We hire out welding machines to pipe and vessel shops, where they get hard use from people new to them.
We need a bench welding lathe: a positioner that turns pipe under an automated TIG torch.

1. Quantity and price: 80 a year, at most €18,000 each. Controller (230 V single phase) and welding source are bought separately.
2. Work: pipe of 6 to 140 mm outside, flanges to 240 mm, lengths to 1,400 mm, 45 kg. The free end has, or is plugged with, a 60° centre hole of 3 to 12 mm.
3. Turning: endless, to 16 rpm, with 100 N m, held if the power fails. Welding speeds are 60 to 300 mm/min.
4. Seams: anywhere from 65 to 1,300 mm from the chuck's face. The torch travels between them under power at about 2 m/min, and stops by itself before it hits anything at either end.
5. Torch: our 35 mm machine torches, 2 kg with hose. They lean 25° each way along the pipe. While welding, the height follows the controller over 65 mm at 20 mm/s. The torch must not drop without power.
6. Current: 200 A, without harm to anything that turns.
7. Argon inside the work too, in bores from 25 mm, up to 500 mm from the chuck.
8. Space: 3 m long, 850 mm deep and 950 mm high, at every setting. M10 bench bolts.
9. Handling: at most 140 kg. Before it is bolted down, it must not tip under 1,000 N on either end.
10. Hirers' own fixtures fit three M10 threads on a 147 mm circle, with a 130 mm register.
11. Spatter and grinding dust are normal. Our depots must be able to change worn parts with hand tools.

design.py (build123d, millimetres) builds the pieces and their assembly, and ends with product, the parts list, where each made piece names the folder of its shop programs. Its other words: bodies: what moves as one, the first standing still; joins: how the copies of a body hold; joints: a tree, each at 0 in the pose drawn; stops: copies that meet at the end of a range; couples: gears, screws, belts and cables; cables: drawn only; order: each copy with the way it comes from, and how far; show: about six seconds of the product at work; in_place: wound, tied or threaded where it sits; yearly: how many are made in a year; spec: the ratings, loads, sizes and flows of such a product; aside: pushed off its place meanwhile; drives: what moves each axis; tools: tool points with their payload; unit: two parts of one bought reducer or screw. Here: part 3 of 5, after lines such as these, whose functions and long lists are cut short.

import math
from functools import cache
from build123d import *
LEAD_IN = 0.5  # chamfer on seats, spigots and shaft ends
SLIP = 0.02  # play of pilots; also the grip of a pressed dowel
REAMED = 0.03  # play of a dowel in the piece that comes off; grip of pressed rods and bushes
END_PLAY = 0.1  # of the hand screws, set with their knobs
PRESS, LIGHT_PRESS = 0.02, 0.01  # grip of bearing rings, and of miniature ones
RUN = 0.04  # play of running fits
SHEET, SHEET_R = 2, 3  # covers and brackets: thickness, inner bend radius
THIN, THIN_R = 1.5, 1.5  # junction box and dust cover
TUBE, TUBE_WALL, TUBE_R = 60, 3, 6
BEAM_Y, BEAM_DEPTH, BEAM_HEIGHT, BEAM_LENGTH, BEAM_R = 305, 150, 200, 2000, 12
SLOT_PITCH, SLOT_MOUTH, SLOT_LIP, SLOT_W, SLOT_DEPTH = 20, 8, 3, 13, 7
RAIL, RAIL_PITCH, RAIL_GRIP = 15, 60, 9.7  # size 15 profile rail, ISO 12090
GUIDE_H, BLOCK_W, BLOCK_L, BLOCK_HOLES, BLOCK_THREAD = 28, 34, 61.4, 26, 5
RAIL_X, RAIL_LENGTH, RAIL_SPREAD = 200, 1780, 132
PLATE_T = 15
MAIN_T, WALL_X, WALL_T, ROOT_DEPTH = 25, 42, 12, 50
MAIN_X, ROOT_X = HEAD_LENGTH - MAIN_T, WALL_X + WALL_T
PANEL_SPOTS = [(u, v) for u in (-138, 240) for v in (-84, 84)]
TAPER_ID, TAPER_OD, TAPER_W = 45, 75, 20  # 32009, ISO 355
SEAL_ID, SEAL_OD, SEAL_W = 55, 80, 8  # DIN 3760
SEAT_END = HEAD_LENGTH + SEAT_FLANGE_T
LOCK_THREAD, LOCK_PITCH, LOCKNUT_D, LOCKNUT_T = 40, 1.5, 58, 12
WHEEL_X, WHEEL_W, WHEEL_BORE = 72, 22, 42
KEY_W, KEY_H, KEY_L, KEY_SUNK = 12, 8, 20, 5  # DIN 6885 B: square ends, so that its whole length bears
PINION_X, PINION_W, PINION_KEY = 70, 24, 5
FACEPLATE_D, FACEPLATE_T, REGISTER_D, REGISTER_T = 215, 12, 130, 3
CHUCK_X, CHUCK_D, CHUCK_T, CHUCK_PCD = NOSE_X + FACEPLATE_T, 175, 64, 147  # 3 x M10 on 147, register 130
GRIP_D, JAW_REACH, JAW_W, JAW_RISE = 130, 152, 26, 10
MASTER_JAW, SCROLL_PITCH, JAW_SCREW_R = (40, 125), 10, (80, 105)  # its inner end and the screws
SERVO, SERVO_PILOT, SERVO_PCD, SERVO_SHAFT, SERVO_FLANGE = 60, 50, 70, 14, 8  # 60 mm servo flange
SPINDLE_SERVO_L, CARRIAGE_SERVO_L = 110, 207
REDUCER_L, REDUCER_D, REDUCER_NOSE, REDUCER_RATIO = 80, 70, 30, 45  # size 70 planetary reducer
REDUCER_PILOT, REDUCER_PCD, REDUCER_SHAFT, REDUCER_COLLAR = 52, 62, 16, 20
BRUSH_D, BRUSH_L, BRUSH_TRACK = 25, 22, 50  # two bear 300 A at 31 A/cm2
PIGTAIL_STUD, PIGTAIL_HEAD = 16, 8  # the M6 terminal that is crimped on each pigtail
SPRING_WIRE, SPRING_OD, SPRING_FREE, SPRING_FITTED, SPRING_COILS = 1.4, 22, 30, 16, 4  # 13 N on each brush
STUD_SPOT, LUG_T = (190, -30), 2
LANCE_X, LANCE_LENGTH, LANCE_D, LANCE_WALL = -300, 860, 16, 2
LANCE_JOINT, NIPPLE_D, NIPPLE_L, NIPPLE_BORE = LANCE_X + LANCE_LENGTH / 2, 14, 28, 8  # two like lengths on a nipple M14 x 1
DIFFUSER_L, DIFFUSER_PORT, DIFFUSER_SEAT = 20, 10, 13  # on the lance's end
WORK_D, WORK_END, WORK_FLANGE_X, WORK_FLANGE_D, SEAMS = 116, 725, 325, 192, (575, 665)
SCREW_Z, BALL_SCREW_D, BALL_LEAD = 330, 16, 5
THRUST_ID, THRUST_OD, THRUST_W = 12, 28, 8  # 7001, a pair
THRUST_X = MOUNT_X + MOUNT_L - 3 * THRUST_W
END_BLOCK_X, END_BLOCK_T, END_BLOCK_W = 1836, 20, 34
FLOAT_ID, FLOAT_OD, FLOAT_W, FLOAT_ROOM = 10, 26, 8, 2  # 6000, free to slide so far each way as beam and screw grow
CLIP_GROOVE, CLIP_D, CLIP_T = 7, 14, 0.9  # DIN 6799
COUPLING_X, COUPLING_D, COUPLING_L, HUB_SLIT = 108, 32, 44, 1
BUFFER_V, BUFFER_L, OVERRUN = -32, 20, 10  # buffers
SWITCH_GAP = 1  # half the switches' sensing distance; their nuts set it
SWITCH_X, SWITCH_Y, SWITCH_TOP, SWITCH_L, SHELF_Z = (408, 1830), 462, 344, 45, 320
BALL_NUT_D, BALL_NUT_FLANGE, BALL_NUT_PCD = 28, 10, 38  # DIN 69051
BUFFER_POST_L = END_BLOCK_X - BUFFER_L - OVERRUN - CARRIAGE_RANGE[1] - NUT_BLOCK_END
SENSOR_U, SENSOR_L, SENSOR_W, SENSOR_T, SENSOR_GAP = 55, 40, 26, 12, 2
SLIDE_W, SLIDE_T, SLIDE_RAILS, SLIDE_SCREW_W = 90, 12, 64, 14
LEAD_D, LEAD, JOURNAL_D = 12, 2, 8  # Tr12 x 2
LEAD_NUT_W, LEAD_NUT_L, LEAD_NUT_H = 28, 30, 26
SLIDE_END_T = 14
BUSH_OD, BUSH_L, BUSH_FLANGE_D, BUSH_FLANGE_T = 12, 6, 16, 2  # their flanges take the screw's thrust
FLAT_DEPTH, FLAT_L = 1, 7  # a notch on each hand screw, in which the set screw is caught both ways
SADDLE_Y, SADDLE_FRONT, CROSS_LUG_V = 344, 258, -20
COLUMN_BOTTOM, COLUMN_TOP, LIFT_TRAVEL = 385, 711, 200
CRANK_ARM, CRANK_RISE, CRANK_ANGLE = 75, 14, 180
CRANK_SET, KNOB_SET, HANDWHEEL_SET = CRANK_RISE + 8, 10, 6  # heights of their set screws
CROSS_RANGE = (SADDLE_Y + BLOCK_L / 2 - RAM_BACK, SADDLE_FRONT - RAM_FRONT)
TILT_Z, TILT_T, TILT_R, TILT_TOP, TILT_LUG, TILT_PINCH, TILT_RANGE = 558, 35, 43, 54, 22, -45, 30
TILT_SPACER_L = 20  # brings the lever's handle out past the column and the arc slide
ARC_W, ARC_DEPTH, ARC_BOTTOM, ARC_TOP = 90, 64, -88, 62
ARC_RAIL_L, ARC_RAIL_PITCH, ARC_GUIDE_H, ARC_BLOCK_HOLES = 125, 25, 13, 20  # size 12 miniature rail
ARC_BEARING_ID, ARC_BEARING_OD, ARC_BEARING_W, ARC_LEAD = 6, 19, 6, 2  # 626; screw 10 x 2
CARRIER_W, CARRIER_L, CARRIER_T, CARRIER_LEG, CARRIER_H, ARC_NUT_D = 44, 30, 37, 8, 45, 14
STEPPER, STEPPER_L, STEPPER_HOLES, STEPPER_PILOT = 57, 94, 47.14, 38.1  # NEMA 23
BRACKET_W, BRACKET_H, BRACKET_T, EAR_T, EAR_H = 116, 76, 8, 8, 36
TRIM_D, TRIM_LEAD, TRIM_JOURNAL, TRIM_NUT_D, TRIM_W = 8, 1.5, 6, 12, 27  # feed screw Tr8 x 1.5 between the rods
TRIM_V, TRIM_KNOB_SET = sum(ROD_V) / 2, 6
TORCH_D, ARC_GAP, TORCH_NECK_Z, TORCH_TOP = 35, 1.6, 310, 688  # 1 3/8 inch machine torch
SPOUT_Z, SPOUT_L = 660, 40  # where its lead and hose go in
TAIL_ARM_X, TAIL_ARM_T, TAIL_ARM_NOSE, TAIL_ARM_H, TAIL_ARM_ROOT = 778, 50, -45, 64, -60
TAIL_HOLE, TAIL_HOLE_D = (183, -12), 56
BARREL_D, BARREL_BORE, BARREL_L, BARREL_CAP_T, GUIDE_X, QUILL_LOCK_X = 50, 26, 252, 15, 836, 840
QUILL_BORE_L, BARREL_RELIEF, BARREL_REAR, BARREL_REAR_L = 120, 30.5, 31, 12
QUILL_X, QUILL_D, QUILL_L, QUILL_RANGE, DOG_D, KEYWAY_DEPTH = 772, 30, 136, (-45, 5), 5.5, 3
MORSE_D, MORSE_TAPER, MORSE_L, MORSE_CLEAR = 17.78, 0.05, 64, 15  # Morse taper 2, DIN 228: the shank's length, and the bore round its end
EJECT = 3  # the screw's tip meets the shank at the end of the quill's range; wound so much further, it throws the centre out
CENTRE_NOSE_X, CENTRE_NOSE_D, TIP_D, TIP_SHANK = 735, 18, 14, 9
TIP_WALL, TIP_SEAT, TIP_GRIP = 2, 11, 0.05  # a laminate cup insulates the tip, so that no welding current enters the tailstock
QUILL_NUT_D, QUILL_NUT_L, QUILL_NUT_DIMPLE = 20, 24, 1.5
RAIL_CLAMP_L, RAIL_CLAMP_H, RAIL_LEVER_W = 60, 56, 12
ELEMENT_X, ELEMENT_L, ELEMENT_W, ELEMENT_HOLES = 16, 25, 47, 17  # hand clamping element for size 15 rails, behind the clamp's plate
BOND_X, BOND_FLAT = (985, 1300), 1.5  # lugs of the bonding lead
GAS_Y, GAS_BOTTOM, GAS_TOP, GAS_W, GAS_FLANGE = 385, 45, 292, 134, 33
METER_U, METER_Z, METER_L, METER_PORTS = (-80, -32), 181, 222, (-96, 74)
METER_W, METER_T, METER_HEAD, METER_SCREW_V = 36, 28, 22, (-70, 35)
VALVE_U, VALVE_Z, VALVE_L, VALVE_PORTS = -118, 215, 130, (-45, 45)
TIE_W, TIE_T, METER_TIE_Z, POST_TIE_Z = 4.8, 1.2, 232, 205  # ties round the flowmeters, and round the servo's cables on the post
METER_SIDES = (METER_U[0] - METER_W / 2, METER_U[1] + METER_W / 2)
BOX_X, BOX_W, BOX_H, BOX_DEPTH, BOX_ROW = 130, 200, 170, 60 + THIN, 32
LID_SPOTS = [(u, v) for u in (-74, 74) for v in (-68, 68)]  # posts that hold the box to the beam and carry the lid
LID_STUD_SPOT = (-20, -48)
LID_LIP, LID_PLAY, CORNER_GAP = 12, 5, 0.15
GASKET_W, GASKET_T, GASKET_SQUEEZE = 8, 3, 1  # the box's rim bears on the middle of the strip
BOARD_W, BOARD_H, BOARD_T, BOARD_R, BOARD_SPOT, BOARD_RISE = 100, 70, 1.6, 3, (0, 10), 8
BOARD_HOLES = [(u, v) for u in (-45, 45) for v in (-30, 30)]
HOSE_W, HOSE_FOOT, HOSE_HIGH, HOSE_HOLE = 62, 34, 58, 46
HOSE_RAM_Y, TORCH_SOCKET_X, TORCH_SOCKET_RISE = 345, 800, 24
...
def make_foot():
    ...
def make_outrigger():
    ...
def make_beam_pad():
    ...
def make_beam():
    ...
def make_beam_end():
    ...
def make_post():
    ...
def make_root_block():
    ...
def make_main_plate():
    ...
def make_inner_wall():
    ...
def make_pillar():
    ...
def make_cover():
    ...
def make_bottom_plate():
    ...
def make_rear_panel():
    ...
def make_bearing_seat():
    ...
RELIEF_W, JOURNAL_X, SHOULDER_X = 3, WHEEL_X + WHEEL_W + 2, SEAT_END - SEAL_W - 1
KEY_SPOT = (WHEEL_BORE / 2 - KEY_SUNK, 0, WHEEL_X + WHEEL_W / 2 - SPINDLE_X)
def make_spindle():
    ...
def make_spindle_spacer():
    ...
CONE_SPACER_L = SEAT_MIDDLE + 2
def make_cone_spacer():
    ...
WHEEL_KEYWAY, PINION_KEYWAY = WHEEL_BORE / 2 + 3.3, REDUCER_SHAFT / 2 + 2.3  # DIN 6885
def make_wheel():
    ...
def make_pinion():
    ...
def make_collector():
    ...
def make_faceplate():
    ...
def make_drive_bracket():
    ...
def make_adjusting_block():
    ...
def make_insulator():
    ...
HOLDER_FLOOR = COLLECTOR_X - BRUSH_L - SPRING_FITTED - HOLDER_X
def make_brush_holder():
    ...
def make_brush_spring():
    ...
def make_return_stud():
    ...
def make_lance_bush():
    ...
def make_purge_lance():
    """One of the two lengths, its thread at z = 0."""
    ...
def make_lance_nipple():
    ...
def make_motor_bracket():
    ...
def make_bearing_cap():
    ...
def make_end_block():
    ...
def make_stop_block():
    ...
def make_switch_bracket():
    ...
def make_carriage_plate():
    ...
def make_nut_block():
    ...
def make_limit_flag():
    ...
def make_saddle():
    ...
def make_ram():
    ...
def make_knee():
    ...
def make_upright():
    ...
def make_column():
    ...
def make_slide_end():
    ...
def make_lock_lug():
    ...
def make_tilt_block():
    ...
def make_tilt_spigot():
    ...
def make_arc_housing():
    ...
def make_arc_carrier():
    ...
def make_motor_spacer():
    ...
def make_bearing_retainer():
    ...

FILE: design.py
BARREL = Turned([(BARREL_D, BARREL_L)], [(QUILL_D, QUILL_BORE_L), (BARREL_RELIEF, BARREL_L - QUILL_BORE_L - BARREL_REAR_L), (BARREL_REAR, BARREL_REAR_L)])
BARREL_CAP = Turned([(BARREL_REAR - SLIP, 5), (BARREL_D, BARREL_CAP_T)], [(10, BARREL_CAP_T + 5)], start=-5)
SOCKET_TAPER_L = (MORSE_D - MORSE_CLEAR) / MORSE_TAPER
QUILL = Turned(
    [(QUILL_D - RUN, QUILL_L)],
    [(MORSE_D, SOCKET_TAPER_L, MORSE_CLEAR), (MORSE_CLEAR, QUILL_L - SOCKET_TAPER_L - QUILL_NUT_L), (QUILL_NUT_D, QUILL_NUT_L)],
)


def make_barrel():
    with BuildPart() as barrel:
        BARREL.build()
        bore([(0, 0, GUIDE_X - TAIL_ARM_X)], NY, 8, BARREL_D)
        bore([(0, 0, QUILL_LOCK_X - TAIL_ARM_X)], PY, 6, BARREL_D)
        bore([(0, BARREL_D / 2, BOND_X[0] - TAIL_ARM_X)], NY, 22, BOND_FLAT)
        tap(BARREL_LUG_SCREW, AT_BARREL, BARREL_D / 2)
        tap(BARREL_CAP_SCREWS, AT_BARREL)
    return barrel.part


def make_barrel_cap():
    with BuildPart() as cap:
        BARREL_CAP.build()
        clear(BARREL_CAP_SCREWS, AT_BARREL_CAP, BARREL_CAP_T)
    return cap.part


QUILL_KEYWAY = (0, KEYWAY_DEPTH - QUILL_D / 2, GUIDE_X - QUILL_X - (sum(QUILL_RANGE) + EJECT) / 2)
QUILL_KEYWAY_L = QUILL_RANGE[1] - QUILL_RANGE[0] + EJECT + DOG_D


def make_quill():
    with BuildPart() as quill:
        QUILL.build()
        with BuildSketch(Plane(QUILL_KEYWAY, x_dir=PZ, z_dir=NY)):
            SlotOverall(QUILL_KEYWAY_L, DOG_D + 0.1)
        extrude(amount=KEYWAY_DEPTH, mode=CUT)
        tap_above(QUILL_NUT_SCREW, AT_QUILL)
    return quill.part


TIP_SLOPE, TIP_FLAT, TIP_COLLAR_X = math.tan(math.radians(30)), 1, CENTRE_NOSE_X - TIP_WALL
TIP_CONE_L = (TIP_D - TIP_FLAT) / 2 / TIP_SLOPE
TIP_L = TIP_COLLAR_X - WORK_END + (4 - TIP_FLAT / 2) / TIP_SLOPE
CENTRE_TIP = Turned([(TIP_FLAT, TIP_CONE_L, TIP_D), (TIP_D, TIP_L - TIP_CONE_L), (TIP_SHANK + TIP_GRIP, TIP_SEAT - 1)], start=-TIP_L)
TIP_INSULATOR = Turned([(CENTRE_NOSE_D, TIP_WALL), (TIP_SHANK + 2 * TIP_WALL + TIP_GRIP, TIP_SEAT)], [(TIP_SHANK, TIP_SEAT), (0, TIP_WALL)])


def make_centre_tip():
    with BuildPart() as tip:
        CENTRE_TIP.build()
    return tip.part


def make_tip_insulator():
    with BuildPart() as cup:
        TIP_INSULATOR.build()
    return cup.part


def make_rail_clamp():
    with BuildPart() as clamp:
        plate((0, RAIL_CLAMP_L), both(RAIL_CLAMP_H), (0, PLATE_T), 2)
        clear(ELEMENT_SCREWS, AT_RAIL_CLAMP, PLATE_T)
        clear(RAIL_CLAMP_SCREWS, AT_RAIL_CLAMP, RAIL_CLAMP_L)
    return clamp.part


# ---------------------------------------------------------------- gas panel, junction box and cable chain

GAS_PORTS = [(u, METER_Z + v) for u in METER_U for v in METER_PORTS] + [(VALVE_U, VALVE_Z + v) for v in VALVE_PORTS]


def make_gas_panel():
    with BuildPart() as panel:
        folded([(-GAS_W, SHEET / 2), (-SHEET / 2, SHEET / 2), (-SHEET / 2, GAS_FLANGE)], SHEET, SHEET_R, (GAS_BOTTOM, GAS_TOP))
        for span in ((GAS_BOTTOM, VALVE_Z - VALVE_L / 2), (VALVE_Z + VALVE_L / 2, GAS_TOP)):
            slab((-GAS_W, METER_U[0] - 22), (0, SHEET), span, CUT)
        bore([(u, 0, z) for u, z in GAS_PORTS], PY, 12, SHEET)
        bore([(u, 0, METER_TIE_Z) for u in METER_SIDES], PY, 7, SHEET)  # for the tie
        for row in (GAS_SCREWS, METER_SCREWS, VALVE_SCREWS):
            clear(row, AT_GAS)
    return panel.part


def make_junction_box():
    with BuildPart() as box:
        pan(BOX_W, BOX_H, BOX_DEPTH - GASKET_T + GASKET_SQUEEZE)  # its corners are welded shut; the beads aren't drawn
        for places, d in ((BOX_GLANDS, 16.3), (BOX_SOCKETS, 20.3)):
            with Locations(*places):
                bore(ORIGIN, NZ, d, THIN)
        bore([(u, v, 0) for u, v in LID_SPOTS], PZ, CLEARANCE[5], THIN)
        bore([(u + BOARD_SPOT[0], v + BOARD_SPOT[1], 0) for u, v in BOARD_HOLES], PZ, 4.2, THIN)
        clear(EARTH_SCREW, AT_BOX)
    return box.part


def make_junction_lid():
    with BuildPart() as lid:
        pan(BOX_W + 2 * (LID_PLAY + THIN), BOX_H + 2 * (LID_PLAY + THIN), THIN - LID_LIP)
        bore([(*LID_STUD_SPOT, 0)], PZ, 5, THIN)
        clear(LID_SCREWS, AT_LID)
    return lid.part


def make_junction_board():
    with BuildPart() as board:
        plate(both(BOARD_W), both(BOARD_H), (0, BOARD_T), BOARD_R)
        bore([(u, v, 0) for u, v in BOARD_HOLES], PZ, 3.2, BOARD_T)
    return board.part


def make_hose_bracket():
    with BuildPart() as bracket:
        folded([(HOSE_FOOT, SHEET / 2), (SHEET / 2, SHEET / 2), (SHEET / 2, HOSE_HIGH + HOSE_W / 2)], SHEET, SHEET_R, both(HOSE_W))
        fillet(bracket.edges().filter_by(Axis.X).group_by(Axis.Y)[-1], HOSE_W / 2 - 6)
        bore([(0, HOSE_HIGH, 0)], PX, HOSE_HOLE, SHEET)
        clear(RAM_HOSE_SCREWS, AT_HOSE_BRACKET)
    return bracket.part


def make_chain_arm():
    (near, far), front = both(CHAIN_W), CHAIN_ARM_FRONT - CHAIN_Y
    (low, high), riser = [z - CHAIN_Z[1] - CHAIN_H / 2 for z in CHAIN_ARM_Z], near + CHAIN_ARM_W
    with BuildPart() as arm:
        with BuildSketch() as outline:
            Polygon((near, 0), (far, 0), (far, CHAIN_ARM_FOOT), (riser, CHAIN_ARM_FOOT), (riser, high), (front, high), (front, low), (near, low), align=None)
            fillet(outline.vertices().filter_by_position(Axis.X, near - 1, riser + 1).filter_by_position(Axis.Y, 1, high + 1), 8.5)
        extrude(amount=CHAIN_ARM_T)
        clear(CHAIN_ARM_SCREWS, AT_CHAIN_ARM)
        tap(MOVING_END_SCREWS, AT_CHAIN_ARM)
    return arm.part


def make_chain_tray():
    middle = CHAIN_Y - BEAM_Y - BEAM_DEPTH
    lip = middle + CHAIN_W / 2 + SHEET_R + SHEET
    with BuildPart() as tray:
        folded([(SHEET / 2, TRAY_BACK), (SHEET / 2, SHEET / 2), (lip, SHEET / 2), (lip, TRAY_LIP)], SHEET, SHEET_R, (0, TRAY_L))
        clear(TRAY_SCREWS, AT_TRAY)
        bore([place.position for place in FIXED_END_SCREWS.seen_from(AT_TRAY)], NY, CLEARANCE[5], SHEET)
    return tray.part


# ---------------------------------------------------------------- bought parts, to their catalogue sizes


def lathe_shape(outside, inside=(), start=0, lead_in=0):
    with BuildPart() as shape:
        Turned(outside, inside, start, lead_in).build()
    return shape.part


@cache
def make_fastener(kind, d, length):
    with BuildPart() as screw:
        if kind == DOWEL:
            Turned([(d, length)]).build()
        else:
            boss(ORIGIN, NZ, d, length)
            top = {CAP: d, BUTTON: 0.55 * d}.get(kind, 0)
            if kind == CAP:
                Turned([(HEAD[d], d)], lead_in=0.05 * d).build()
            elif kind == BUTTON:
                revolved([(0, 0), (0.95 * d, 0), (0.95 * d, 0.08 * d), (0.75 * d, 0.35 * d), (0.4 * d, top), (0, top)])
            elif kind == SUNK:
                revolved([(0, 0), (0, -0.62 * d), (d / 2, -0.62 * d), (1.12 * d, 0)])
            hexagon(SOCKET[d] if kind == CAP else d / 2, (top - d / 2, top), CUT)
    return screw.part


@cache
def make_nut(d, flats, height):
    with BuildPart() as nut:
        hexagon(flats, (0, height))
        bore(ORIGIN, PZ, d, height)
    return nut.part


@cache
def make_ring(inner, outer, width):
    return lathe_shape([(outer, width)], [(inner, width)])


def make_inner_ring(d, outer, width):
    return make_ring(d, d + 0.32 * (outer - d), width)


def make_outer_ring(d, outer, width):
    return make_ring(d + 0.36 * (outer - d), outer, width)


@cache
def make_slide_bush():
    return lathe_shape([(BUSH_FLANGE_D, BUSH_FLANGE_T), (BUSH_OD + REAMED, BUSH_L - BUSH_FLANGE_T)], [(JOURNAL_D, BUSH_L)])


@cache
def make_taper_cup():
    return lathe_shape([(TAPER_OD, 15.5)], [(62, 15.5, 70)])


@cache
def make_taper_cone():
    return lathe_shape([(62.4, 14.5, 69.9), (64, 4.5)], [(TAPER_ID, TAPER_W - 1)], start=1)


@cache
def make_shaft_seal():
    with BuildPart() as seal:
        lip, case = SEAL_ID / 2 - 0.3, SEAL_OD / 2 + 0.15  # as sold: the lip under size, the case over
        revolved([(lip + 2, 0), (case, 0), (case, SEAL_W), (case - 2, SEAL_W), (case - 2, 2), (lip + 4, 2), (lip + 3, 7), (lip, 6), (lip, 5)])
    return seal.part


def make_spindle_locknut():
    with BuildPart() as nut:
        Turned([(50, 2, LOCKNUT_D), (LOCKNUT_D, LOCKNUT_T - 2)], [(LOCK_THREAD, LOCKNUT_T)], lead_in=0).build()
        with PolarLocations(LOCKNUT_D / 2, 4):
            Box(5, 6, LOCKNUT_T, align=BASE, mode=CUT)
        tap_above(LOCKNUT_SCREW, AT_LOCKNUT)
    return nut.part


def make_spindle_key():
    with BuildPart() as key:
        slab(both(KEY_L), both(KEY_W), (0, KEY_H))
    return key.part


def jaw_guide(play, span, mode):
    slab(span, both(20 + play), (CHUCK_T - 8, CHUCK_T + JAW_RISE), mode)
    slab(span, both(28 + play), (CHUCK_T - 16 - play / 2, CHUCK_T - 8 + play / 2), mode)


def make_chuck():
    with BuildPart() as chuck:
        Turned([(CHUCK_D, CHUCK_T)], [(REGISTER_D, REGISTER_T + 1), (50, CHUCK_T - REGISTER_T - 1)], lead_in=1).build()
        with PolarLocations(0, 3):
            jaw_guide(0.06, (0, CHUCK_D), CUT)
        with PolarLocations(CHUCK_D / 2, 3, 30):  # sockets for the chuck key
            with Locations((0, 0, 24)):
                Box(24, 10, 10, mode=CUT)
        clear(CHUCK_SCREWS, AT_CHUCK, CHUCK_T)
    return chuck.part


@cache
def make_master_jaw():
    with BuildPart() as jaw:
        jaw_guide(0, MASTER_JAW, Mode.ADD)
        slab((0, GRIP_D / 2 + 1), both(JAW_W), (CHUCK_T - 0.5, CHUCK_T + JAW_RISE), CUT)
        for r in range(MASTER_JAW[0] + 4, MASTER_JAW[1] - 5, SCROLL_PITCH):  # five of its teeth lie in the scroll, which isn't drawn
            slab((r, r + SCROLL_PITCH / 2), both(30), (CHUCK_T - 17, CHUCK_T - 12), CUT)
        bore(grid(JAW_SCREW_R, [0], [CHUCK_T + JAW_RISE]), NZ, 8, 16)
    return jaw.part


@cache
def make_chuck_jaw():
    face = CHUCK_T + JAW_RISE
    with BuildPart() as jaw:
        with BuildSketch(Plane.XY.offset(face)):
            low, high = both(JAW_W)
            Polygon((GRIP_D / 2, low), (JAW_REACH - 6, low), (JAW_REACH, -3), (JAW_REACH, 3), (JAW_REACH - 6, high), (GRIP_D / 2, high), align=None)
        extrude(amount=JAW_W)
        clear(JAW_SCREWS, AT_JAWS[0], JAW_W)
    return jaw.part


def make_work():
    start, r, hub, flange = CHUCK_X + CHUCK_T, WORK_D / 2, GRIP_D / 2, WORK_FLANGE_D / 2
    dome = [(r - 3, WORK_END - 22), (r - 12, WORK_END - 12), (r - 28, WORK_END - 5), (12, WORK_END - 3), (12, WORK_END)]
    seams = [(r - sag, x + step) for x in SEAMS for sag, step in ((0, -1), (0.6, 0), (0, 1))]
    outside = [(hub, start), (hub, WORK_FLANGE_X), (flange, WORK_FLANGE_X), (flange, WORK_FLANGE_X + 8), (52, WORK_FLANGE_X + 8)]
    outside += [(52, 385), (61, 385), (61, 396), (48, 396), (48, 408), (r, 448), *seams, (r, WORK_END - 34), *dome, (4, WORK_END)]
    inside = [(0, WORK_END - 4 / math.tan(math.radians(30))), (0, WORK_END - 12), (r - 16, WORK_END - 17), (r - 3, WORK_END - 34), (r - 3, 448)]
    inside += [(45, 408), (45, WORK_FLANGE_X), (hub - 4, WORK_FLANGE_X - 4), (hub - 4, start)]
    with BuildPart() as work:
        revolved([(radius, x - start) for radius, x in outside + inside])
    return work.part


SERVO_PLUGS = both(22)  # power and encoder


def sunk_heads(spots):
    """The heads of the M3 screws that hold a motor's rear cap."""
    bore(spots, PZ, COUNTERBORE[3], 3.5)
    boss([(u, v, w + 0.5) for u, v, w in spots], PZ, HEAD[3], 3)
    bore(spots, PZ, SOCKET[3], 2.5)


def make_servo(length, cap):
    """The case: flange on z = 0, corners relieved for the screws, the encoder cap and the two plugs at the rear."""
    with BuildPart() as servo:
        plate(both(SERVO), both(SERVO), (-length, 0), 3)
        for u, v, _ in grid((-1, 1), (-1, 1)):
            plate(sorted((19 * u, 40 * u)), sorted((19 * v, 40 * v)), (-length, -SERVO_FLANGE), 5.5, CUT)
        slab(both(2 * SERVO), both(2 * SERVO), (cap - length, cap - length + 1), CUT)
        boss([(0, 0, cap - length)], PZ, SERVO - 2, 1)
        boss(ORIGIN, PZ, SERVO_PILOT - SLIP, 3)
        bore([(0, 0, 3)], NZ, SERVO_SHAFT + RUN, 43)
        bore(bolt_circle(SERVO_PCD, 4), NZ, CLEARANCE[5], SERVO_FLANGE)
        for v in SERVO_PLUGS:
            slab((SERVO / 2, SERVO / 2 + 12), (v - 7, v + 7), (6 - length, 24 - length))
        slab((SERVO / 2 - 0.5, SERVO / 2), both(26), (-2 * length // 3, -length // 3), CUT)  # recess of the rating plate
        with BuildSketch(Plane.XY.offset(-length)):  # and of the badge
            SlotOverall(26, 14, rotation=90)
        extrude(amount=0.5, mode=CUT)
        sunk_heads(grid(both(26), both(48), [-length]))
    return servo.part


@cache
def make_servo_shaft():
    return lathe_shape([(SERVO_SHAFT, 70)], start=-40, lead_in=LEAD_IN)


def make_reducer():
    with BuildPart() as reducer:
        plate(both(SERVO), both(SERVO), (-REDUCER_L, 30 - REDUCER_L), 3)
        boss(ORIGIN, NZ, SERVO, REDUCER_L)
        boss(ORIGIN, NZ, REDUCER_D, REDUCER_NOSE)
        boss(ORIGIN, PZ, REDUCER_PILOT - SLIP, 3)
        bore([(0, 0, -REDUCER_L)], PZ, SERVO_PILOT, 4)
        bore([(0, 0, -REDUCER_L)], PZ, 30 + RUN, REDUCER_L - 10)
        bore([(0, 0, 3)], NZ, REDUCER_COLLAR + RUN, 13)
        for row in (REDUCER_SCREWS, SPINDLE_SERVO_SCREWS):
            tap(row, AT_DRIVE)
        clear(REDUCER_HUB_SCREW, AT_DRIVE, SERVO / 2)  # the key's way to the input hub
    return reducer.part


def slit_hubs(row, at, d, length):
    """Clamping hubs: a slit at each screw, which is sunk on one side of it and tapped into the other."""
    for place in row.seen_from(at):
        slab((0, d), both(HUB_SLIT), [place.position.Z + w for w in both(length)], CUT)
    clear(row, at, d)
    tap(row, at, d)


def make_reducer_input():
    with BuildPart() as hub:
        Turned([(30, 34)], [(SERVO_SHAFT, 26), (0, 8)], 5 - REDUCER_L, 0).build()
        slit_hubs(REDUCER_HUB_SCREW, AT_DRIVE, 30, 30)
    return hub.part


def make_reducer_output():
    collar = PINION_X - ROOT_X
    with BuildPart() as output:
        Turned([(30, 30), (REDUCER_COLLAR, 10.5 + collar), (REDUCER_SHAFT - SLIP, PINION_W - 1)], start=-40.5, lead_in=0).build()
        slab((0, PINION_KEYWAY - 0.3), both(PINION_KEY - SLIP), (collar + 1, collar + PINION_W - 3))
        tap(PINION_SCREW, AT_DRIVE)
    return output.part


@cache
def make_pigtail_terminal():
    with BuildPart() as terminal:
        Turned([(6, PIGTAIL_STUD), (16, 3), (9, PIGTAIL_HEAD - 3)], start=-PIGTAIL_STUD).build()
        hexagon(3, (-PIGTAIL_STUD, 3 - PIGTAIL_STUD), CUT)  # a key holds it against its nut
    return terminal.part


@cache
def make_cable_lug(d):
    with BuildPart() as lug:
        boss(ORIGIN, PZ, 2 * d + 2, LUG_T)
        slab((0, d + 6), both(10), (0, LUG_T))
        boss([(d + 4, 0, 5.5)], PX, 11, 18)
        bore(ORIGIN, PZ, d + 0.4, LUG_T)
    return lug.part


@cache
def make_earth_tag():
    with BuildPart() as tag:
        boss(ORIGIN, PZ, 10, 1)
        slab((0, 9), both(4), (0, 1))
        boss([(7, 0, 2.5)], PX, 5, 10)
        bore(ORIGIN, PZ, 5.3, 1)
    return tag.part


@cache
def make_hexagon_spacer(length):
    with BuildPart() as post:
        hexagon(8, (0, length))
        boss([(0, 0, length)], PZ, 5, 10)
        bore(ORIGIN, PZ, 5, 12)
    return post.part


def make_lance_fitting():
    return lathe_shape([(14, 12), (24, 24)], [(6, 18), (LANCE_D, 18)], start=-18, lead_in=1)


def make_diffuser():
    with BuildPart() as diffuser:
        Turned([(DIFFUSER_SEAT + REAMED, 12), (LANCE_D, DIFFUSER_L - 4), (LANCE_D, 4, 8)], [(8, DIFFUSER_L + 6), (0, 6)], start=-12).build()
        for way in (PX, NX, PY, NY):
            bore([(0, 0, DIFFUSER_PORT)], way, 5, LANCE_D)
    return diffuser.part


def rail_profile(width, height, play, vs, mode):
    """A profile rail's section, with a ball groove in each flank."""
    half, waist = width / 2 + play, width * 0.4 + play
    side = [(half, 0), (half, 0.4 * height + play), (waist, 0.47 * height + play), (waist, 0.58 * height - play), (half, 0.65 * height - play), (half, height + play)]
    with BuildSketch(Plane.XZ.offset(-vs[1])) as section:
        Polygon(*side, *[(-u, w) for u, w in side[::-1]], align=None)
    extrude(section.sketch, vs[1] - vs[0], dir=NY, mode=mode)


@cache
def make_rail(length, width=RAIL, height=RAIL, pitch=RAIL_PITCH, d=4, grip=RAIL_GRIP):
    with BuildPart() as rail:
        rail_profile(width, height, 0, (0, length), Mode.ADD)
        bore(grid([0], rail_holes(length, pitch)), PZ, CLEARANCE[d], height)
        bore(grid([0], rail_holes(length, pitch), [grip]), PZ, HEAD[d] + 0.5, height)
    return rail.part


@cache
def make_guide_block():
    with BuildPart() as block:
        slab(both(BLOCK_W), both(39.4), (4.3, GUIDE_H))
        slab(both(BLOCK_W - 1), both(BLOCK_L), (4.3, GUIDE_H - 0.6))  # end caps with wipers
        rail_profile(RAIL, RAIL, SLIP, both(BLOCK_L), CUT)
        bore(BLOCK_SPOTS, NZ, 4, BLOCK_THREAD)
    return block.part


def make_clamping_element():
    """Its two jaws float, and close on both flanks of the rail; they are drawn as one with its body."""
    with BuildPart() as element:
        slab(both(ELEMENT_W), both(ELEMENT_L), (4.3, GUIDE_H))
        slab((-RAIL / 2 - 1, RAIL / 2), both(ELEMENT_L), (0, RAIL + 1), CUT)
        bore([(0, 0, RAIL_LEVER_W)], NX, 6, ELEMENT_W)
        bore(ELEMENT_SPOTS, NZ, 4, BLOCK_THREAD)
    return element.part


ARC_BLOCK_SPOTS = grid(both(ARC_BLOCK_HOLES), both(ARC_BLOCK_HOLES), [ARC_GUIDE_H])


def make_arc_block():
    with BuildPart() as block:
        slab(both(27), both(45), (3, ARC_GUIDE_H))
        rail_profile(12, 8, SLIP, both(45), CUT)
        bore(ARC_BLOCK_SPOTS, NZ, 3, 3.5)
    return block.part


BALL_END_X = 134


def make_ball_screw():
    run = END_BLOCK_X - 1 - THRUST_X - 2 * THRUST_W
    steps = [(10, THRUST_X - 14 - BALL_END_X), (THRUST_ID, 14 + 2 * THRUST_W), (BALL_SCREW_D, run), (14, FLOAT_ROOM + 1)]
    steps += [(FLOAT_ID + LIGHT_PRESS, FLOAT_W), (CLIP_GROOVE, CLIP_T + 0.05), (FLOAT_ID, 3)]
    return lathe_shape(steps, start=BALL_END_X - THRUST_X, lead_in=0.3)


def make_ball_nut():
    with BuildPart() as nut:
        Turned([(48, BALL_NUT_FLANGE), (BALL_NUT_D - SLIP, 32)], [(BALL_SCREW_D + RUN, 42)], start=-BALL_NUT_FLANGE).build()
        slab(both(60), both(40), both(100), Mode.INTERSECT)
        clear(BALL_NUT_SCREWS, AT_NUT_BLOCK)
    return nut.part


def make_screw_locknut():
    with BuildPart() as nut:
        plate(both(19), both(19), (-14, -9), 3)
        boss(ORIGIN, NZ, 17, 9)
        bore(ORIGIN, NZ, THRUST_ID, 14)
        tap_above(SCREW_LOCK, AT_THRUSTS[0])
    return nut.part


def make_e_clip():
    with BuildPart() as clip:
        boss(ORIGIN, PZ, CLIP_D, CLIP_T)
        bore(ORIGIN, PZ, CLIP_GROOVE, CLIP_T)
        slab((0, CLIP_D), both(0.85 * CLIP_GROOVE), (0, CLIP_T), CUT)
    return clip.part


def make_coupling(d, length, first, second, row, at):
    """A beam coupling with clamping hubs."""
    hub, rib = length * 0.3, length * 0.4 / 7
    with BuildPart() as coupling:
        Turned([(d, hub), *[(d - 5 * (k % 2 == 0), rib) for k in range(7)], (d, hub)], [(first, length / 2), (second, length / 2)], lead_in=0).build()
        slit_hubs(row, at, d, hub + 1)
    return coupling.part


@cache
def make_buffer():
    return lathe_shape([(5, 10), (15, BUFFER_L)], start=-10)


@cache
def make_limit_switch():
    return lathe_shape([(5, 5), (8, SWITCH_L - 5)], start=-SWITCH_L)


def make_tail_switch():
    """A flat switch, its sensing face over the origin."""
    with BuildPart() as switch:
        plate((SENSOR_W / 2 - SENSOR_L, SENSOR_W / 2), both(SENSOR_W), (0, SENSOR_T), 1)
        clear(SENSOR_SCREWS, AT_SENSOR, SENSOR_T)
    return switch.part


def make_lead_screw(reach, set_screw, far_journal=0):
    """Tr12 x 2 with turned ends: its shoulder on z = 0, the journal above with a notch for the set screw."""
    far, notch = [(JOURNAL_D - RUN, far_journal)] if far_journal else [], SLIDE_END_T + END_PLAY + set_screw
    with BuildPart() as screw:
        Turned([*far, (LEAD_D, reach), (JOURNAL_D - RUN, notch + FLAT_L)], start=-reach - far_journal, lead_in=0.3).build()
        slab((-JOURNAL_D, FLAT_DEPTH - JOURNAL_D / 2), both(JOURNAL_D), [notch + w for w in both(FLAT_L)], CUT)
    return screw.part


@cache
def make_lead_nut():
    with BuildPart() as nut:
        slab(both(LEAD_NUT_W), both(LEAD_NUT_L), (0, LEAD_NUT_H))
        bore([(0, -LEAD_NUT_L / 2, SLIDE_SCREW_W)], PY, LEAD_D + RUN, LEAD_NUT_L)
        bore(LEAD_NUT_SPOTS, PZ, 4, 7)
    return nut.part


def make_crank():
    hub = CRANK_RISE + 24
    with BuildPart() as crank:
        Turned([(14, CRANK_RISE), (22, 24)], [(JOURNAL_D, CRANK_RISE + 16), (0, 8)], lead_in=1).build()
        with BuildSketch(Plane.XY.offset(hub - 16)):
            Polygon((0, -10), (CRANK_ARM, -7), (CRANK_ARM, 7), (0, 10), align=None)
            with Locations((CRANK_ARM, 0)):
                Circle(7)
        extrude(amount=9)
        with Locations((CRANK_ARM, 0, hub - 7)):
            Cone(5.5, 7.5, 34, align=BASE)
        bore(ORIGIN, PZ, JOURNAL_D, CRANK_RISE + 16)
        tap_above(CRANK_SCREW, AT_CRANK)
    return crank.part


def grip_knob(d, ws):
    """A five-lobed grip."""
    with BuildSketch(Plane.XY.offset(ws[0])) as star:
        Circle(d / 2)
        with PolarLocations(0.66 * d, 5):
            Circle(0.24 * d, mode=CUT)
        fillet(star.vertices(), d / 16)
    extrude(star.sketch, ws[1] - ws[0])


def make_cross_knob():
    with BuildPart() as knob:
        Turned([(BUSH_FLANGE_D, 3), (22, 47)], lead_in=0).build()
        grip_knob(40, (48, 62))
        bore(ORIGIN, PZ, JOURNAL_D, 18)
        tap_above(KNOB_SCREW, AT_CROSS_KNOB)
    return knob.part


LEVER_STUD, TILT_STUD, KNOB_STUD, THUMB_STUD, LANCE_STUD = 25, 63, 30, 40, 12

@cache
def make_lever(stud):
    """An adjustable clamping lever M6: its shoulder on z = 0, the handle toward x."""
    with BuildPart() as lever:
        Turned([(6, stud), (10, 4), (14, 20)], start=-stud).build()
        with BuildSketch(Plane.XZ) as side:
            Polygon((0, 13), (60, 25), (62, 31), (56, 33), (0, 23), align=None)
            fillet(side.vertices().filter_by_position(Axis.X, 50, 70), 2)
        extrude(amount=5, both=True)
    return lever.part


def make_torch_knob():
    with BuildPart() as knob:
        Turned([(6, KNOB_STUD), (14, 32)], start=-KNOB_STUD).build()
        grip_knob(32, (30, 44))
    return knob.part


def make_thumb_screw(stud):
    return lathe_shape([(5, stud), (10, 5), (16, 6)], start=-stud, lead_in=LEAD_IN)


def make_trim_screw():
    reach, notch = BRACKET_W - 2 * EAR_T - 1, EAR_T + END_PLAY + TRIM_KNOB_SET
    with BuildPart() as screw:
        Turned([(TRIM_D, reach), (TRIM_JOURNAL - SLIP, notch + FLAT_L)], start=-reach, lead_in=0.3).build()
        slab((TRIM_JOURNAL / 2 - FLAT_DEPTH, TRIM_JOURNAL), both(TRIM_JOURNAL), [notch + w for w in both(FLAT_L)], CUT)
    return screw.part


def make_trim_knob():
    with BuildPart() as knob:
        Turned([(18, 12), (24, 8)], [(TRIM_JOURNAL, 15), (0, 5)]).build()
        tap_above(TRIM_KNOB_SCREW, AT_TRIM_KNOB)
    return knob.part


def make_arc_screw():
    steps = [(5, 8.2), (ARC_BEARING_ID, ARC_BEARING_W - 0.2), (10, ARC_END - ARC_BEARING_W - 12), (6, 12)]
    return lathe_shape(steps, start=-8, lead_in=0.3)


def make_arc_nut():
    with BuildPart() as nut:
        plate(both(38), both(16), (-4, 0), 4)
        boss(ORIGIN, PZ, ARC_NUT_D - SLIP, 20)
        bore([(0, 0, -4)], PZ, 10 + RUN, 24)
        clear(ARC_NUT_SCREWS, AT_ARC_NUT)
    return nut.part


def make_stepper():
    with BuildPart() as motor:
        plate(both(STEPPER), both(STEPPER), (-STEPPER_L, 0), 3)
        for u, v, _ in grid((-1, 1), (-1, 1)):
            plate(sorted((19 * u, 40 * u)), sorted((19 * v, 40 * v)), (-STEPPER_L, -5), 4, CUT)
        slab(both(2 * STEPPER), both(2 * STEPPER), (-38, -37), CUT)
        boss([(0, 0, -38)], PZ, STEPPER - 2, 1)
        boss(ORIGIN, PZ, STEPPER_PILOT - SLIP, 1.6)
        bore([(0, 0, 1.6)], NZ, 6.35 + RUN, 31.6)
        bore(grid(both(STEPPER_HOLES), both(STEPPER_HOLES)), NZ, CLEARANCE[4], 5)
        slab((-STEPPER / 2 - 8, -STEPPER / 2), both(20), (2 - STEPPER_L, 30 - STEPPER_L))  # plug
        with PolarLocations(STEPPER / 2, 4):  # flutes down the stator
            with Locations(*grid([0], both(24), [-37])):
                Cylinder(1.5, 32, align=BASE, mode=CUT)
        sunk_heads(grid(both(26), both(46), [-STEPPER_L]))
    return motor.part


def make_torch():
    top = TORCH_TOP - TORCH_NECK_Z
    with BuildPart() as torch:
        Turned([(24, 42), (28, 24, TORCH_D), (TORCH_D, top - 100), (28, 22)], [(10, 13), (2.4, top - 38), (10, 13)], lead_in=1).build()
        boss([(6, 0, SPOUT_Z - TORCH_NECK_Z)], PX, 24, SPOUT_L - 6)
    return torch.part


def make_back_cap():
    return lathe_shape([(10, 12), (16, 12)], start=-12, lead_in=1)


def make_gas_lens():
    return lathe_shape([(12, 14), (22, 9), (10, 12)], [(2.4, 15), (4, 20)], start=-23)


def make_collet():
    with BuildPart() as collet:
        Turned([(4, 20), (6, 1)], [(2.4 - RUN, 8), (2.6, 13)], start=-8, lead_in=0).build()
        slab(both(0.5), both(6), (-8, 8), CUT)
    return collet.part


def make_gas_nozzle():
    return lathe_shape([(13, 8, 18), (18, 29)], [(9, 8, 12), (12, 29)], start=-46)


def make_tail_cap():
    return lathe_shape([(TAIL_HOLE_D + 6, 3), (TAIL_HOLE_D + 0.6, 10)], [(0, 2), (TAIL_HOLE_D - 4, 11)], start=-3, lead_in=LEAD_IN)


def make_tube_cap():
    with BuildPart() as cap:
        plate(both(TUBE), both(TUBE), (-4, 0), TUBE_R)
        plate(*[both(TUBE - 2 * TUBE_WALL + 0.06)] * 2, (0, 14), TUBE_R - TUBE_WALL)  # its ribs drawn as a plain skirt
        plate(both(TUBE - 10), both(TUBE - 10), (0, 14), 2, CUT)
    return cap.part


def make_live_centre():
    return lathe_shape([(36, 22), (MORSE_D, 3), (MORSE_D, MORSE_L, MORSE_D - MORSE_TAPER * MORSE_L)], [(CENTRE_NOSE_D + RUN, 6), (24, 12), (0, MORSE_L + 7)], start=-25)


def make_centre_point():
    nose, socket = QUILL_X - 19 + SLIP - CENTRE_NOSE_X, TIP_SEAT + 1
    return lathe_shape([(CENTRE_NOSE_D, nose), (24 - RUN, 12 - RUN)], [(TIP_SHANK + 2 * TIP_WALL, socket), (0, nose + 12 - RUN - socket)], start=CENTRE_NOSE_X - QUILL_X)


def make_quill_screw():
    reach = TAIL_ARM_X + BARREL_L - QUILL_X - QUILL_RANGE[1] - MORSE_L
    with BuildPart() as screw:
        Turned([(LEAD_D, reach - 10), (20, 5), (10 - RUN, BARREL_CAP_T + 25)], start=-reach, lead_in=0.3).build()
        slab(both(10), (5 - FLAT_DEPTH, 6), [BARREL_CAP_T + END_PLAY + HANDWHEEL_SET + w for w in both(FLAT_L)], CUT)
    return screw.part


def make_quill_nut():
    with BuildPart() as nut:
        Turned([(QUILL_NUT_D - RUN, QUILL_NUT_L)], [(LEAD_D + RUN, QUILL_NUT_L)], lead_in=0).build()
        bore([(QUILL_NUT_D / 2 - QUILL_NUT_DIMPLE, 0, QUILL_NUT_L / 2)], PX, 4.2, 2 * QUILL_NUT_DIMPLE)  # the set screw pins it here
    return nut.part


def make_handwheel():
    with BuildPart() as wheel:
        Turned([(26, 14), (26, 2), (72, 4)], [(10, 20)], lead_in=0).build()
        with Locations((0, 0, 21)):
            Torus(34, 6)
        with Locations(*bolt_circle(42, 3, 30, 16)):
            Cylinder(7, 4, align=BASE, mode=CUT)
        with Locations((0, -34, 25)):
            Cone(5, 7.5, 42, align=BASE)
        tap_above(HANDWHEEL_SCREW, AT_HANDWHEEL)
    return wheel.part


def make_guide_screw():
    with BuildPart() as screw:
        Turned([(DOG_D, 4), (8, 8)], lead_in=0).build()
        hexagon(4, (8, 12), CUT)
    return screw.part


@cache
def make_flowmeter():
    with BuildPart() as meter:
        plate(both(METER_W), both(METER_L), (0, METER_T), 2)
        for v in both(METER_L - 2 * METER_HEAD):  # seams of its head and its foot
            slab(both(METER_W), (v - 0.5, v + 0.5), (METER_T - 1, METER_T), CUT)
        bore([(0, -90, 16)], PY, 10, 160)  # the float's tube
        for k in range(15):  # its scale
            slab((-14, -8), (-80 + 10 * k, -79 + 10 * k), (METER_T - 0.5, METER_T), CUT)
        boss(grid([0], METER_PORTS), NZ, 9, 16)
        bore(grid([0], METER_PORTS, [-16]), PZ, 5, 10)
        bore(grid([0], METER_SCREW_V), PZ, 4, 10)
        bore([(0, METER_L / 2 - 12, METER_T)], NZ, 8, 12)
    return meter.part


@cache
def make_flowmeter_knob():
    return lathe_shape([(8, 14), (22, 14)], start=-12, lead_in=1)


def make_gas_valve():
    with BuildPart() as valve:
        plate(both(28), (-VALVE_L / 2, 15), (0, 26), 3)
        plate(both(30), (15, VALVE_L / 2), (0, 30), 3)  # coil
        boss(grid([0], VALVE_PORTS), NZ, 9, 16)
        bore(grid([0], VALVE_PORTS, [-16]), PZ, 5, 10)
        bore([(4, -55, 26)], NZ, 10, 8)
        tap(VALVE_SCREWS, AT_VALVE)
    return valve.part


def make_purge_button():
    return lathe_shape([(10, 8), (18, 8), (12, 4)], start=-8, lead_in=1)


@cache
def make_gland():
    with BuildPart() as gland:
        Turned([(16, 8), (15, 5.5), (21, 14.5), (21, 5, 15)], start=-8, lead_in=0).build()
        hexagon(19, (0, 3.5))
        bore([(0, 0, -8)], PZ, 9, 33)
    return gland.part


def make_socket(code):
    """An M23 socket with its key at the angle of its code."""
    with BuildPart() as socket:
        Turned([(20, 14), (28, 3), (23, 18)], [(0, 20), (18, 15)], -14, 0).build()
        with PolarLocations(9, 1, code):
            with Locations((0, 0, 6)):
                Box(3, 2, 13, align=BASE)
    return socket.part


def make_lid_gasket():
    with BuildPart() as gasket:
        for side, mode in ((GASKET_W, Mode.ADD), (-GASKET_W, CUT)):
            slab(both(BOX_W - THIN + side), both(BOX_H - THIN + side), (-GASKET_T, 0), mode)
    return gasket.part


@cache
def make_chain_end():
    with BuildPart() as end:
        plate(both(CHAIN_W), both(CHAIN_H), both(CHAIN_END_L), 2)
        for lane in (-CHAIN_LANE, CHAIN_LANE):
            plate([lane + u for u in both(CHAIN_WINDOW)], both(CHAIN_WINDOW), both(CHAIN_END_L), 3, CUT)
        clear(FIXED_END_SCREWS, AT_CHAIN_ENDS[0])
    return end.part


def make_torch_socket():
    with BuildPart() as socket:
        plate(both(104), both(40), (0, 6), 6)
        slab(both(60), both(20), (0, TORCH_SOCKET_RISE))
        boss([(-30, 0, TORCH_SOCKET_RISE)], PX, 30, 60)
        for way in (PX, NX):  # one mouth for the torch's plug, one for the welding source's
            bore([Vector(0, 0, TORCH_SOCKET_RISE) + Vector(way) * 8], way, 13, 22)
        clear(TORCH_SOCKET_SCREWS, AT_TORCH_SOCKET)
    return socket.part


PLUG_L = 85


def make_torch_plug():
    return lathe_shape([(13 + REAMED, 22), (26, 43), (20, PLUG_L - 65, 14)], lead_in=1)


@cache
def make_grommet():
    return lathe_shape([(HOSE_HOLE + 6, 2), (HOSE_HOLE, SHEET), (HOSE_HOLE + 6, 2), (SLEEVE_D, SLEEVE_L)], [(SLEEVE_D - 4, SHEET + 4 + SLEEVE_L)], start=-2)


@cache
def make_cable_tie():
    with BuildPart() as tie:
        Turned([(SLEEVE_D + 2.2, TIE_W)], [(SLEEVE_D - 0.4, TIE_W)], lead_in=0).build()
        slab((SLEEVE_D / 2 + 0.5, SLEEVE_D / 2 + 6), both(8), (-1, TIE_W + 1))
    return tie.part


def make_meter_tie():
    left, right = METER_SIDES
    with BuildPart() as tie:
        plate((left - TIE_T, right + TIE_T), (-METER_T - TIE_T, SHEET + TIE_T), both(TIE_W), TIE_T)
        slab((left, right), (-METER_T, SHEET), both(TIE_W), CUT)
        slab((left + 8, left + 16), (SHEET + TIE_T, SHEET + 6), both(TIE_W + 2))
    return tie.part


POST_TIE_LOOP = (6, -13)


def make_tie_block():
    """Its foot is tight in the post's slot; the tie is drawn as one with it."""
    with BuildPart() as block:
        slab(both(16), (-4, 0), both(20))
        slab(both(SLOT_MOUTH + 0.1), (0, SLOT_LIP), both(7))
        slab(both(SLOT_W - 2), (SLOT_LIP, SLOT_LIP + 2), both(7))
        boss([(*POST_TIE_LOOP, -TIE_W / 2)], PZ, 20 + 2 * TIE_T, TIE_W)
        bore([(*POST_TIE_LOOP, -10)], PZ, 20, 20)
    return block.part


@cache
def make_cable_clip():
    with BuildPart() as clip:
        slab(both(CLIP_W), (-18, 1), (0, SHEET))
        slab(both(CLIP_W), both(2), (0, CLIP_RISE))
        boss([(-CLIP_W / 2, 0, CLIP_RISE)], PX, 8, CLIP_W)
        bore([(-CLIP_W / 2, 0, CLIP_RISE)], PX, 4, CLIP_W)
        clear(CLIP_SCREWS, AT_CLIPS[0])
    return clip.part


# ---------------------------------------------------------------- assembly


def handled(frame, spot, out, handle):
    """A lever's frame: z out along its stud, x along its handle."""
    return frame * Location(Plane(spot, x_dir=handle, z_dir=out))


AT_LEVERS = [
    handled(CROSS, (-SLIDE_W / 2 - LEVER_STUD, CROSS_LUG_V, LOCK_W), NX, NZ),
    handled(LIFT, (SLIDE_W / 2 + LEVER_STUD, 0, LOCK_W), PX, NY),
    handled(along(QUILL_LOCK_X), (0, (QUILL_D - RUN) / 2 + LEVER_STUD, 0), PY, PZ),
]
AT_BRUSH_LUGS = [at * Rot(180, 0, 0) for at in AT_HOLDERS]
AT_TILT_SPACER = handled(AT_TILT, (-TILT_LUG, TILT_PINCH, TILT_T / 2), NX, NY)
AT_STUD_LUGS = [AT_STUD * Rot(180, 0, 0) * Pos(0, 0, k * LUG_T) * Rot(0, 0, angle) for k, angle in enumerate((236, 155))]
AT_RETURN_NUTS = [AT_STUD * FLIP * Pos(0, 0, w) for w in (2 * LUG_T, 26, 36.4)]
AT_SWITCHES = [level(x, SWITCH_Y, SWITCH_TOP) for x in SWITCH_X]
AT_SWITCH_NUTS = [level(x, SWITCH_Y, z) for z in (SHELF_Z, SHELF_Z - SHEET - 4) for x in SWITCH_X]
AT_ARC_SWITCH_NUTS = [at * Pos(0, 0, (CARRIER_W - ARC_W) / 2 + SWITCH_GAP - 4) for at in AT_ARC_SWITCHES]
AT_CARRIAGE_SERVO = AT_MOUNT * Rot(0, 0, 180)

if __name__ == "__main__":
    assembly = Compound(children=[
        *[at * make_foot() for at in AT_FEET],  # Foot
        AT_OUTRIGGER * make_outrigger(),  # Outrigger-1
        AT_OUTRIGGER * make_tube_cap(),  # Tube cap-1
        *[at * make_beam_pad() for at in AT_PADS],  # Beam pad
        AT_BEAM * make_beam(),  # Beam-1
        *[at * make_beam_end() for at in AT_BEAM_ENDS],  # Beam end
        AT_POST * make_post(),  # Post-1
        *[at * make_rail(RAIL_LENGTH) for at in AT_RAILS],  # Beam rail
        AT_ROOT * make_root_block(),  # Root block-1
        AT_MAIN * make_main_plate(),  # Main plate-1
        AT_WALL * make_inner_wall(),  # Inner wall-1
        *[at * make_pillar() for at in AT_PILLARS],  # Pillar
        AT_COVER * make_cover(),  # Cover-1
        AT_BOTTOM * make_bottom_plate(),  # Bottom plate-1
        AT_COVER * make_rear_panel(),  # Rear panel-1
        *[along(SHEET) * Pos(spot) * make_hexagon_spacer(WALL_X - SHEET) for spot in PANEL_SPOTS],  # Panel post
        AT_SEAT * make_bearing_seat(),  # Bearing seat-1
        *[at * make_taper_cup() for at in AT_TAPERS],  # Spindle bearing cup
        *[at * make_taper_cone() for at in AT_TAPERS],  # Spindle bearing cone
        *[at * make_shaft_seal() for at in (AT_SEAT, along(SEAT_END) * FLIP)],  # Shaft seal
        AT_SPINDLE * make_spindle(),  # Spindle-1
        turning(WHEEL_X + WHEEL_W) * make_spindle_spacer(),  # Spindle spacer-1
        turning(SHOULDER_X - TAPER_W + 1 - CONE_SPACER_L) * make_cone_spacer(),  # Cone spacer-1
        AT_SPINDLE * Location(Plane(KEY_SPOT, x_dir=PZ, z_dir=PX)) * make_spindle_key(),  # Spindle key-1
        AT_WHEEL * make_wheel(),  # Wheel-1
        AT_COLLECTOR * make_collector(),  # Collector-1
        AT_LOCKNUT * make_spindle_locknut(),  # Spindle locknut-1
        AT_FACEPLATE * make_faceplate(),  # Faceplate-1
        AT_CHUCK * make_chuck(),  # Chuck-1
        *[at * make_master_jaw() for at in AT_JAWS],  # Master jaw
        *[at * make_chuck_jaw() for at in AT_JAWS],  # Chuck jaw
        turning(CHUCK_X + CHUCK_T) * make_work(),  # Work-1
        AT_DRIVE * make_drive_bracket(),  # Drive bracket-1
        *[at * make_adjusting_block() for at in AT_ADJUSTERS],  # Adjusting block
        AT_DRIVE * make_reducer(),  # Reducer-1
        AT_DRIVE * make_reducer_input(),  # Reducer input-1
        AT_DRIVE * make_reducer_output(),  # Reducer output-1
        AT_PINION * make_pinion(),  # Pinion-1
        AT_PINION * Pos(0, 0, PINION_W) * make_ring(5.5, 24, 2),  # Pinion washer-1
        AT_SPINDLE_SERVO * make_servo(SPINDLE_SERVO_L, 30),  # Spindle servo-1
        AT_SPINDLE_SERVO * make_servo_shaft(),  # Spindle servo shaft-1
        *[at * make_insulator() for at in AT_INSULATORS],  # Insulator
        *[at * make_brush_holder() for at in AT_HOLDERS],  # Brush holder
        *[at * Pos(0, 0, HOLDER_FLOOR) * make_brush_spring() for at in AT_HOLDERS],  # Brush spring
        *[at * Pos(0, 0, HOLDER_FLOOR + SPRING_FITTED) * lathe_shape([(BRUSH_D, BRUSH_L)], lead_in=LEAD_IN) for at in AT_HOLDERS],  # Brush
        *[at * Pos(0, 0, HOLDER_FLOOR) * make_pigtail_terminal() for at in AT_HOLDERS],  # Pigtail terminal
        *[at * make_cable_lug(6) for at in AT_BRUSH_LUGS],  # Brush lug
        *[at * Pos(0, 0, LUG_T) * make_nut(6, 10, 5.2) for at in AT_BRUSH_LUGS],  # Brush nut
        AT_STUD * make_return_stud(),  # Return stud-1
        *[at * make_cable_lug(10) for at in AT_STUD_LUGS],  # Stud lug
        *[at * make_nut(10, 16, 8.4) for at in AT_RETURN_NUTS],  # Return nut
        AT_RETURN_NUTS[1] * Pos(0, 0, 8.4) * make_ring(10.5, 20, 2),  # Return washer-1
        AT_LANCE_BUSH * make_lance_bush(),  # Lance bush-1
        AT_LANCE_LOCK * Pos(0, 0, 6.5) * lathe_shape([(6, 6)], [(5, 6)], start=-6),  # Lance insert-1
        AT_LANCE_LOCK * Pos(0, 0, LANCE_STUD) * make_thumb_screw(LANCE_STUD),  # Lance thumb screw-1
        *[at * make_purge_lance() for at in AT_LANCES],  # Purge lance
        along(LANCE_JOINT) * make_lance_nipple(),  # Lance nipple-1
        along(LANCE_X + LANCE_LENGTH) * make_diffuser(),  # Diffuser-1
        along(LANCE_X) * make_lance_fitting(),  # Lance fitting-1
        AT_MOUNT * make_motor_bracket(),  # Motor bracket-1
        AT_CAP * make_bearing_cap(),  # Bearing cap-1
        AT_END_BLOCK * make_end_block(),  # End block-1
        *[at * make_outer_ring(THRUST_ID, THRUST_OD, THRUST_W) for at in AT_THRUSTS],  # Thrust outer ring
        *[at * make_inner_ring(THRUST_ID, THRUST_OD, THRUST_W) for at in AT_THRUSTS],  # Thrust inner ring
        AT_FLOAT * make_outer_ring(FLOAT_ID, FLOAT_OD, FLOAT_W),  # Floating outer ring-1
        AT_FLOAT * make_inner_ring(FLOAT_ID, FLOAT_OD, FLOAT_W),  # Floating inner ring-1
        AT_FLOAT * Pos(0, 0, FLOAT_W) * make_e_clip(),  # Bearing clip-1
        AT_THRUSTS[0] * make_ball_screw(),  # Ball screw-1
        AT_THRUSTS[0] * make_screw_locknut(),  # Screw locknut-1
        AT_NUT_BLOCK * make_ball_nut(),  # Ball nut-1
        AT_COUPLING * make_coupling(COUPLING_D, COUPLING_L, SERVO_SHAFT, 10, COUPLING_SCREWS, AT_COUPLING),  # Carriage coupling-1
        AT_CARRIAGE_SERVO * make_servo(CARRIAGE_SERVO_L, 42),  # Carriage servo-1
        AT_CARRIAGE_SERVO * make_servo_shaft(),  # Carriage servo shaft-1
        AT_STOP * make_stop_block(),  # Stop block-1
        *[at * make_buffer() for at in AT_BUFFERS],  # Buffer
        AT_BUFFER_POST * make_hexagon_spacer(BUFFER_POST_L),  # Buffer post-1
        *[at * make_switch_bracket() for at in AT_SWITCH_BRACKETS],  # Switch bracket
        *[at * make_limit_switch() for at in AT_SWITCHES + AT_ARC_SWITCHES],  # Limit switch
        *[at * make_nut(8, 13, 4) for at in AT_SWITCH_NUTS + AT_ARC_SWITCH_NUTS],  # Switch nut
        *[at * make_guide_block() for at in AT_CARRIAGE_BLOCKS],  # Carriage block
        AT_CARRIAGE * make_carriage_plate(),  # Carriage plate-1
        AT_NUT_BLOCK * make_nut_block(),  # Nut block-1
        AT_FLAG * make_limit_flag(),  # Limit flag-1
        AT_SENSOR * make_tail_switch(),  # Tail switch-1
        AT_SADDLE * make_saddle(),  # Saddle-1
        *[at * make_guide_block() for at in AT_CROSS_BLOCKS],  # Cross block
        CROSS * make_lead_nut(),  # Cross nut-1
        *[at * make_lock_lug() for at in AT_LOCK_LUGS],  # Lock lug
        *[at * make_lever(LEVER_STUD) for at in AT_LEVERS],  # Lock lever
        AT_RAM * make_ram(),  # Ram-1
        *[at * make_rail(RAM_RAIL_L) for at in AT_RAM_RAILS],  # Ram rail
        AT_KNEE * make_knee(),  # Knee-1
        AT_UPRIGHT * make_upright(),  # Upright-1
        *[at * make_slide_end() for at in (AT_RAM_END, AT_COLUMN_HEAD, AT_COLUMN_FOOT)],  # Slide end
        *[at * make_slide_bush() for at in AT_BUSHES],  # Slide bush
        AT_RAM_END * make_lead_screw(RAM_V[1] + LEAD_NUT_L / 2 + CROSS_RANGE[1] + 2, KNOB_SET),  # Cross screw-1
        AT_CROSS_KNOB * make_cross_knob(),  # Cross knob-1
        *[at * make_guide_block() for at in AT_LIFT_BLOCKS],  # Lift block
        LIFT * make_lead_nut(),  # Lift nut-1
        AT_COLUMN * make_column(),  # Column-1
        *[at * make_rail(COLUMN_RAIL_L) for at in AT_COLUMN_RAILS],  # Column rail
        AT_COLUMN_HEAD * Rot(0, 0, CRANK_ANGLE) * make_lead_screw(COLUMN_TOP - COLUMN_BOTTOM - 0.5, CRANK_SET, BUSH_L + 0.5),  # Lift screw-1
        AT_CRANK * make_crank(),  # Crank-1
        AT_TILT * make_tilt_block(),  # Tilt block-1
        AT_TILT_SPACER * make_ring(6.4, 12, TILT_SPACER_L),  # Tilt spacer-1
        AT_TILT_SPACER * Pos(0, 0, TILT_SPACER_L) * make_lever(TILT_STUD),  # Tilt lever-1
        AT_TILT * make_tilt_spigot(),  # Tilt spigot-1
        AT_ARC * make_arc_housing(),  # Arc housing-1
        AT_ARC_RAIL * make_rail(ARC_RAIL_L, 12, 8, ARC_RAIL_PITCH, 3, ARC_RAIL_SCREWS.grip),  # Arc rail-1
        AT_ARC_BLOCK * make_arc_block(),  # Arc block-1
        AT_CARRIER * make_arc_carrier(),  # Arc carrier-1
        AT_ARC_NUT * make_arc_nut(),  # Arc nut-1
        AT_ARC_SOLE * make_arc_screw(),  # Arc screw-1
        AT_ARC_SOLE * make_outer_ring(ARC_BEARING_ID, ARC_BEARING_OD, ARC_BEARING_W),  # Arc outer ring-1
        AT_ARC_SOLE * make_inner_ring(ARC_BEARING_ID, ARC_BEARING_OD, ARC_BEARING_W),  # Arc inner ring-1
        AT_ARC_SOLE * FLIP * make_nut(5, 8, 6.2),  # Arc screw nut-1
        AT_ARC_SOLE * make_bearing_retainer(),  # Bearing retainer-1
        AT_ARC_COUPLING * make_coupling(20, 25, 6, 6.35, ARC_COUPLING_SCREWS, AT_ARC_COUPLING),  # Arc coupling-1
        AT_SPACER * make_motor_spacer(),  # Motor spacer-1
        AT_STEPPER * make_stepper(),  # Stepper-1
        AT_STEPPER * lathe_shape([(6.35, 51)], start=-30, lead_in=0.3),  # Stepper shaft-1
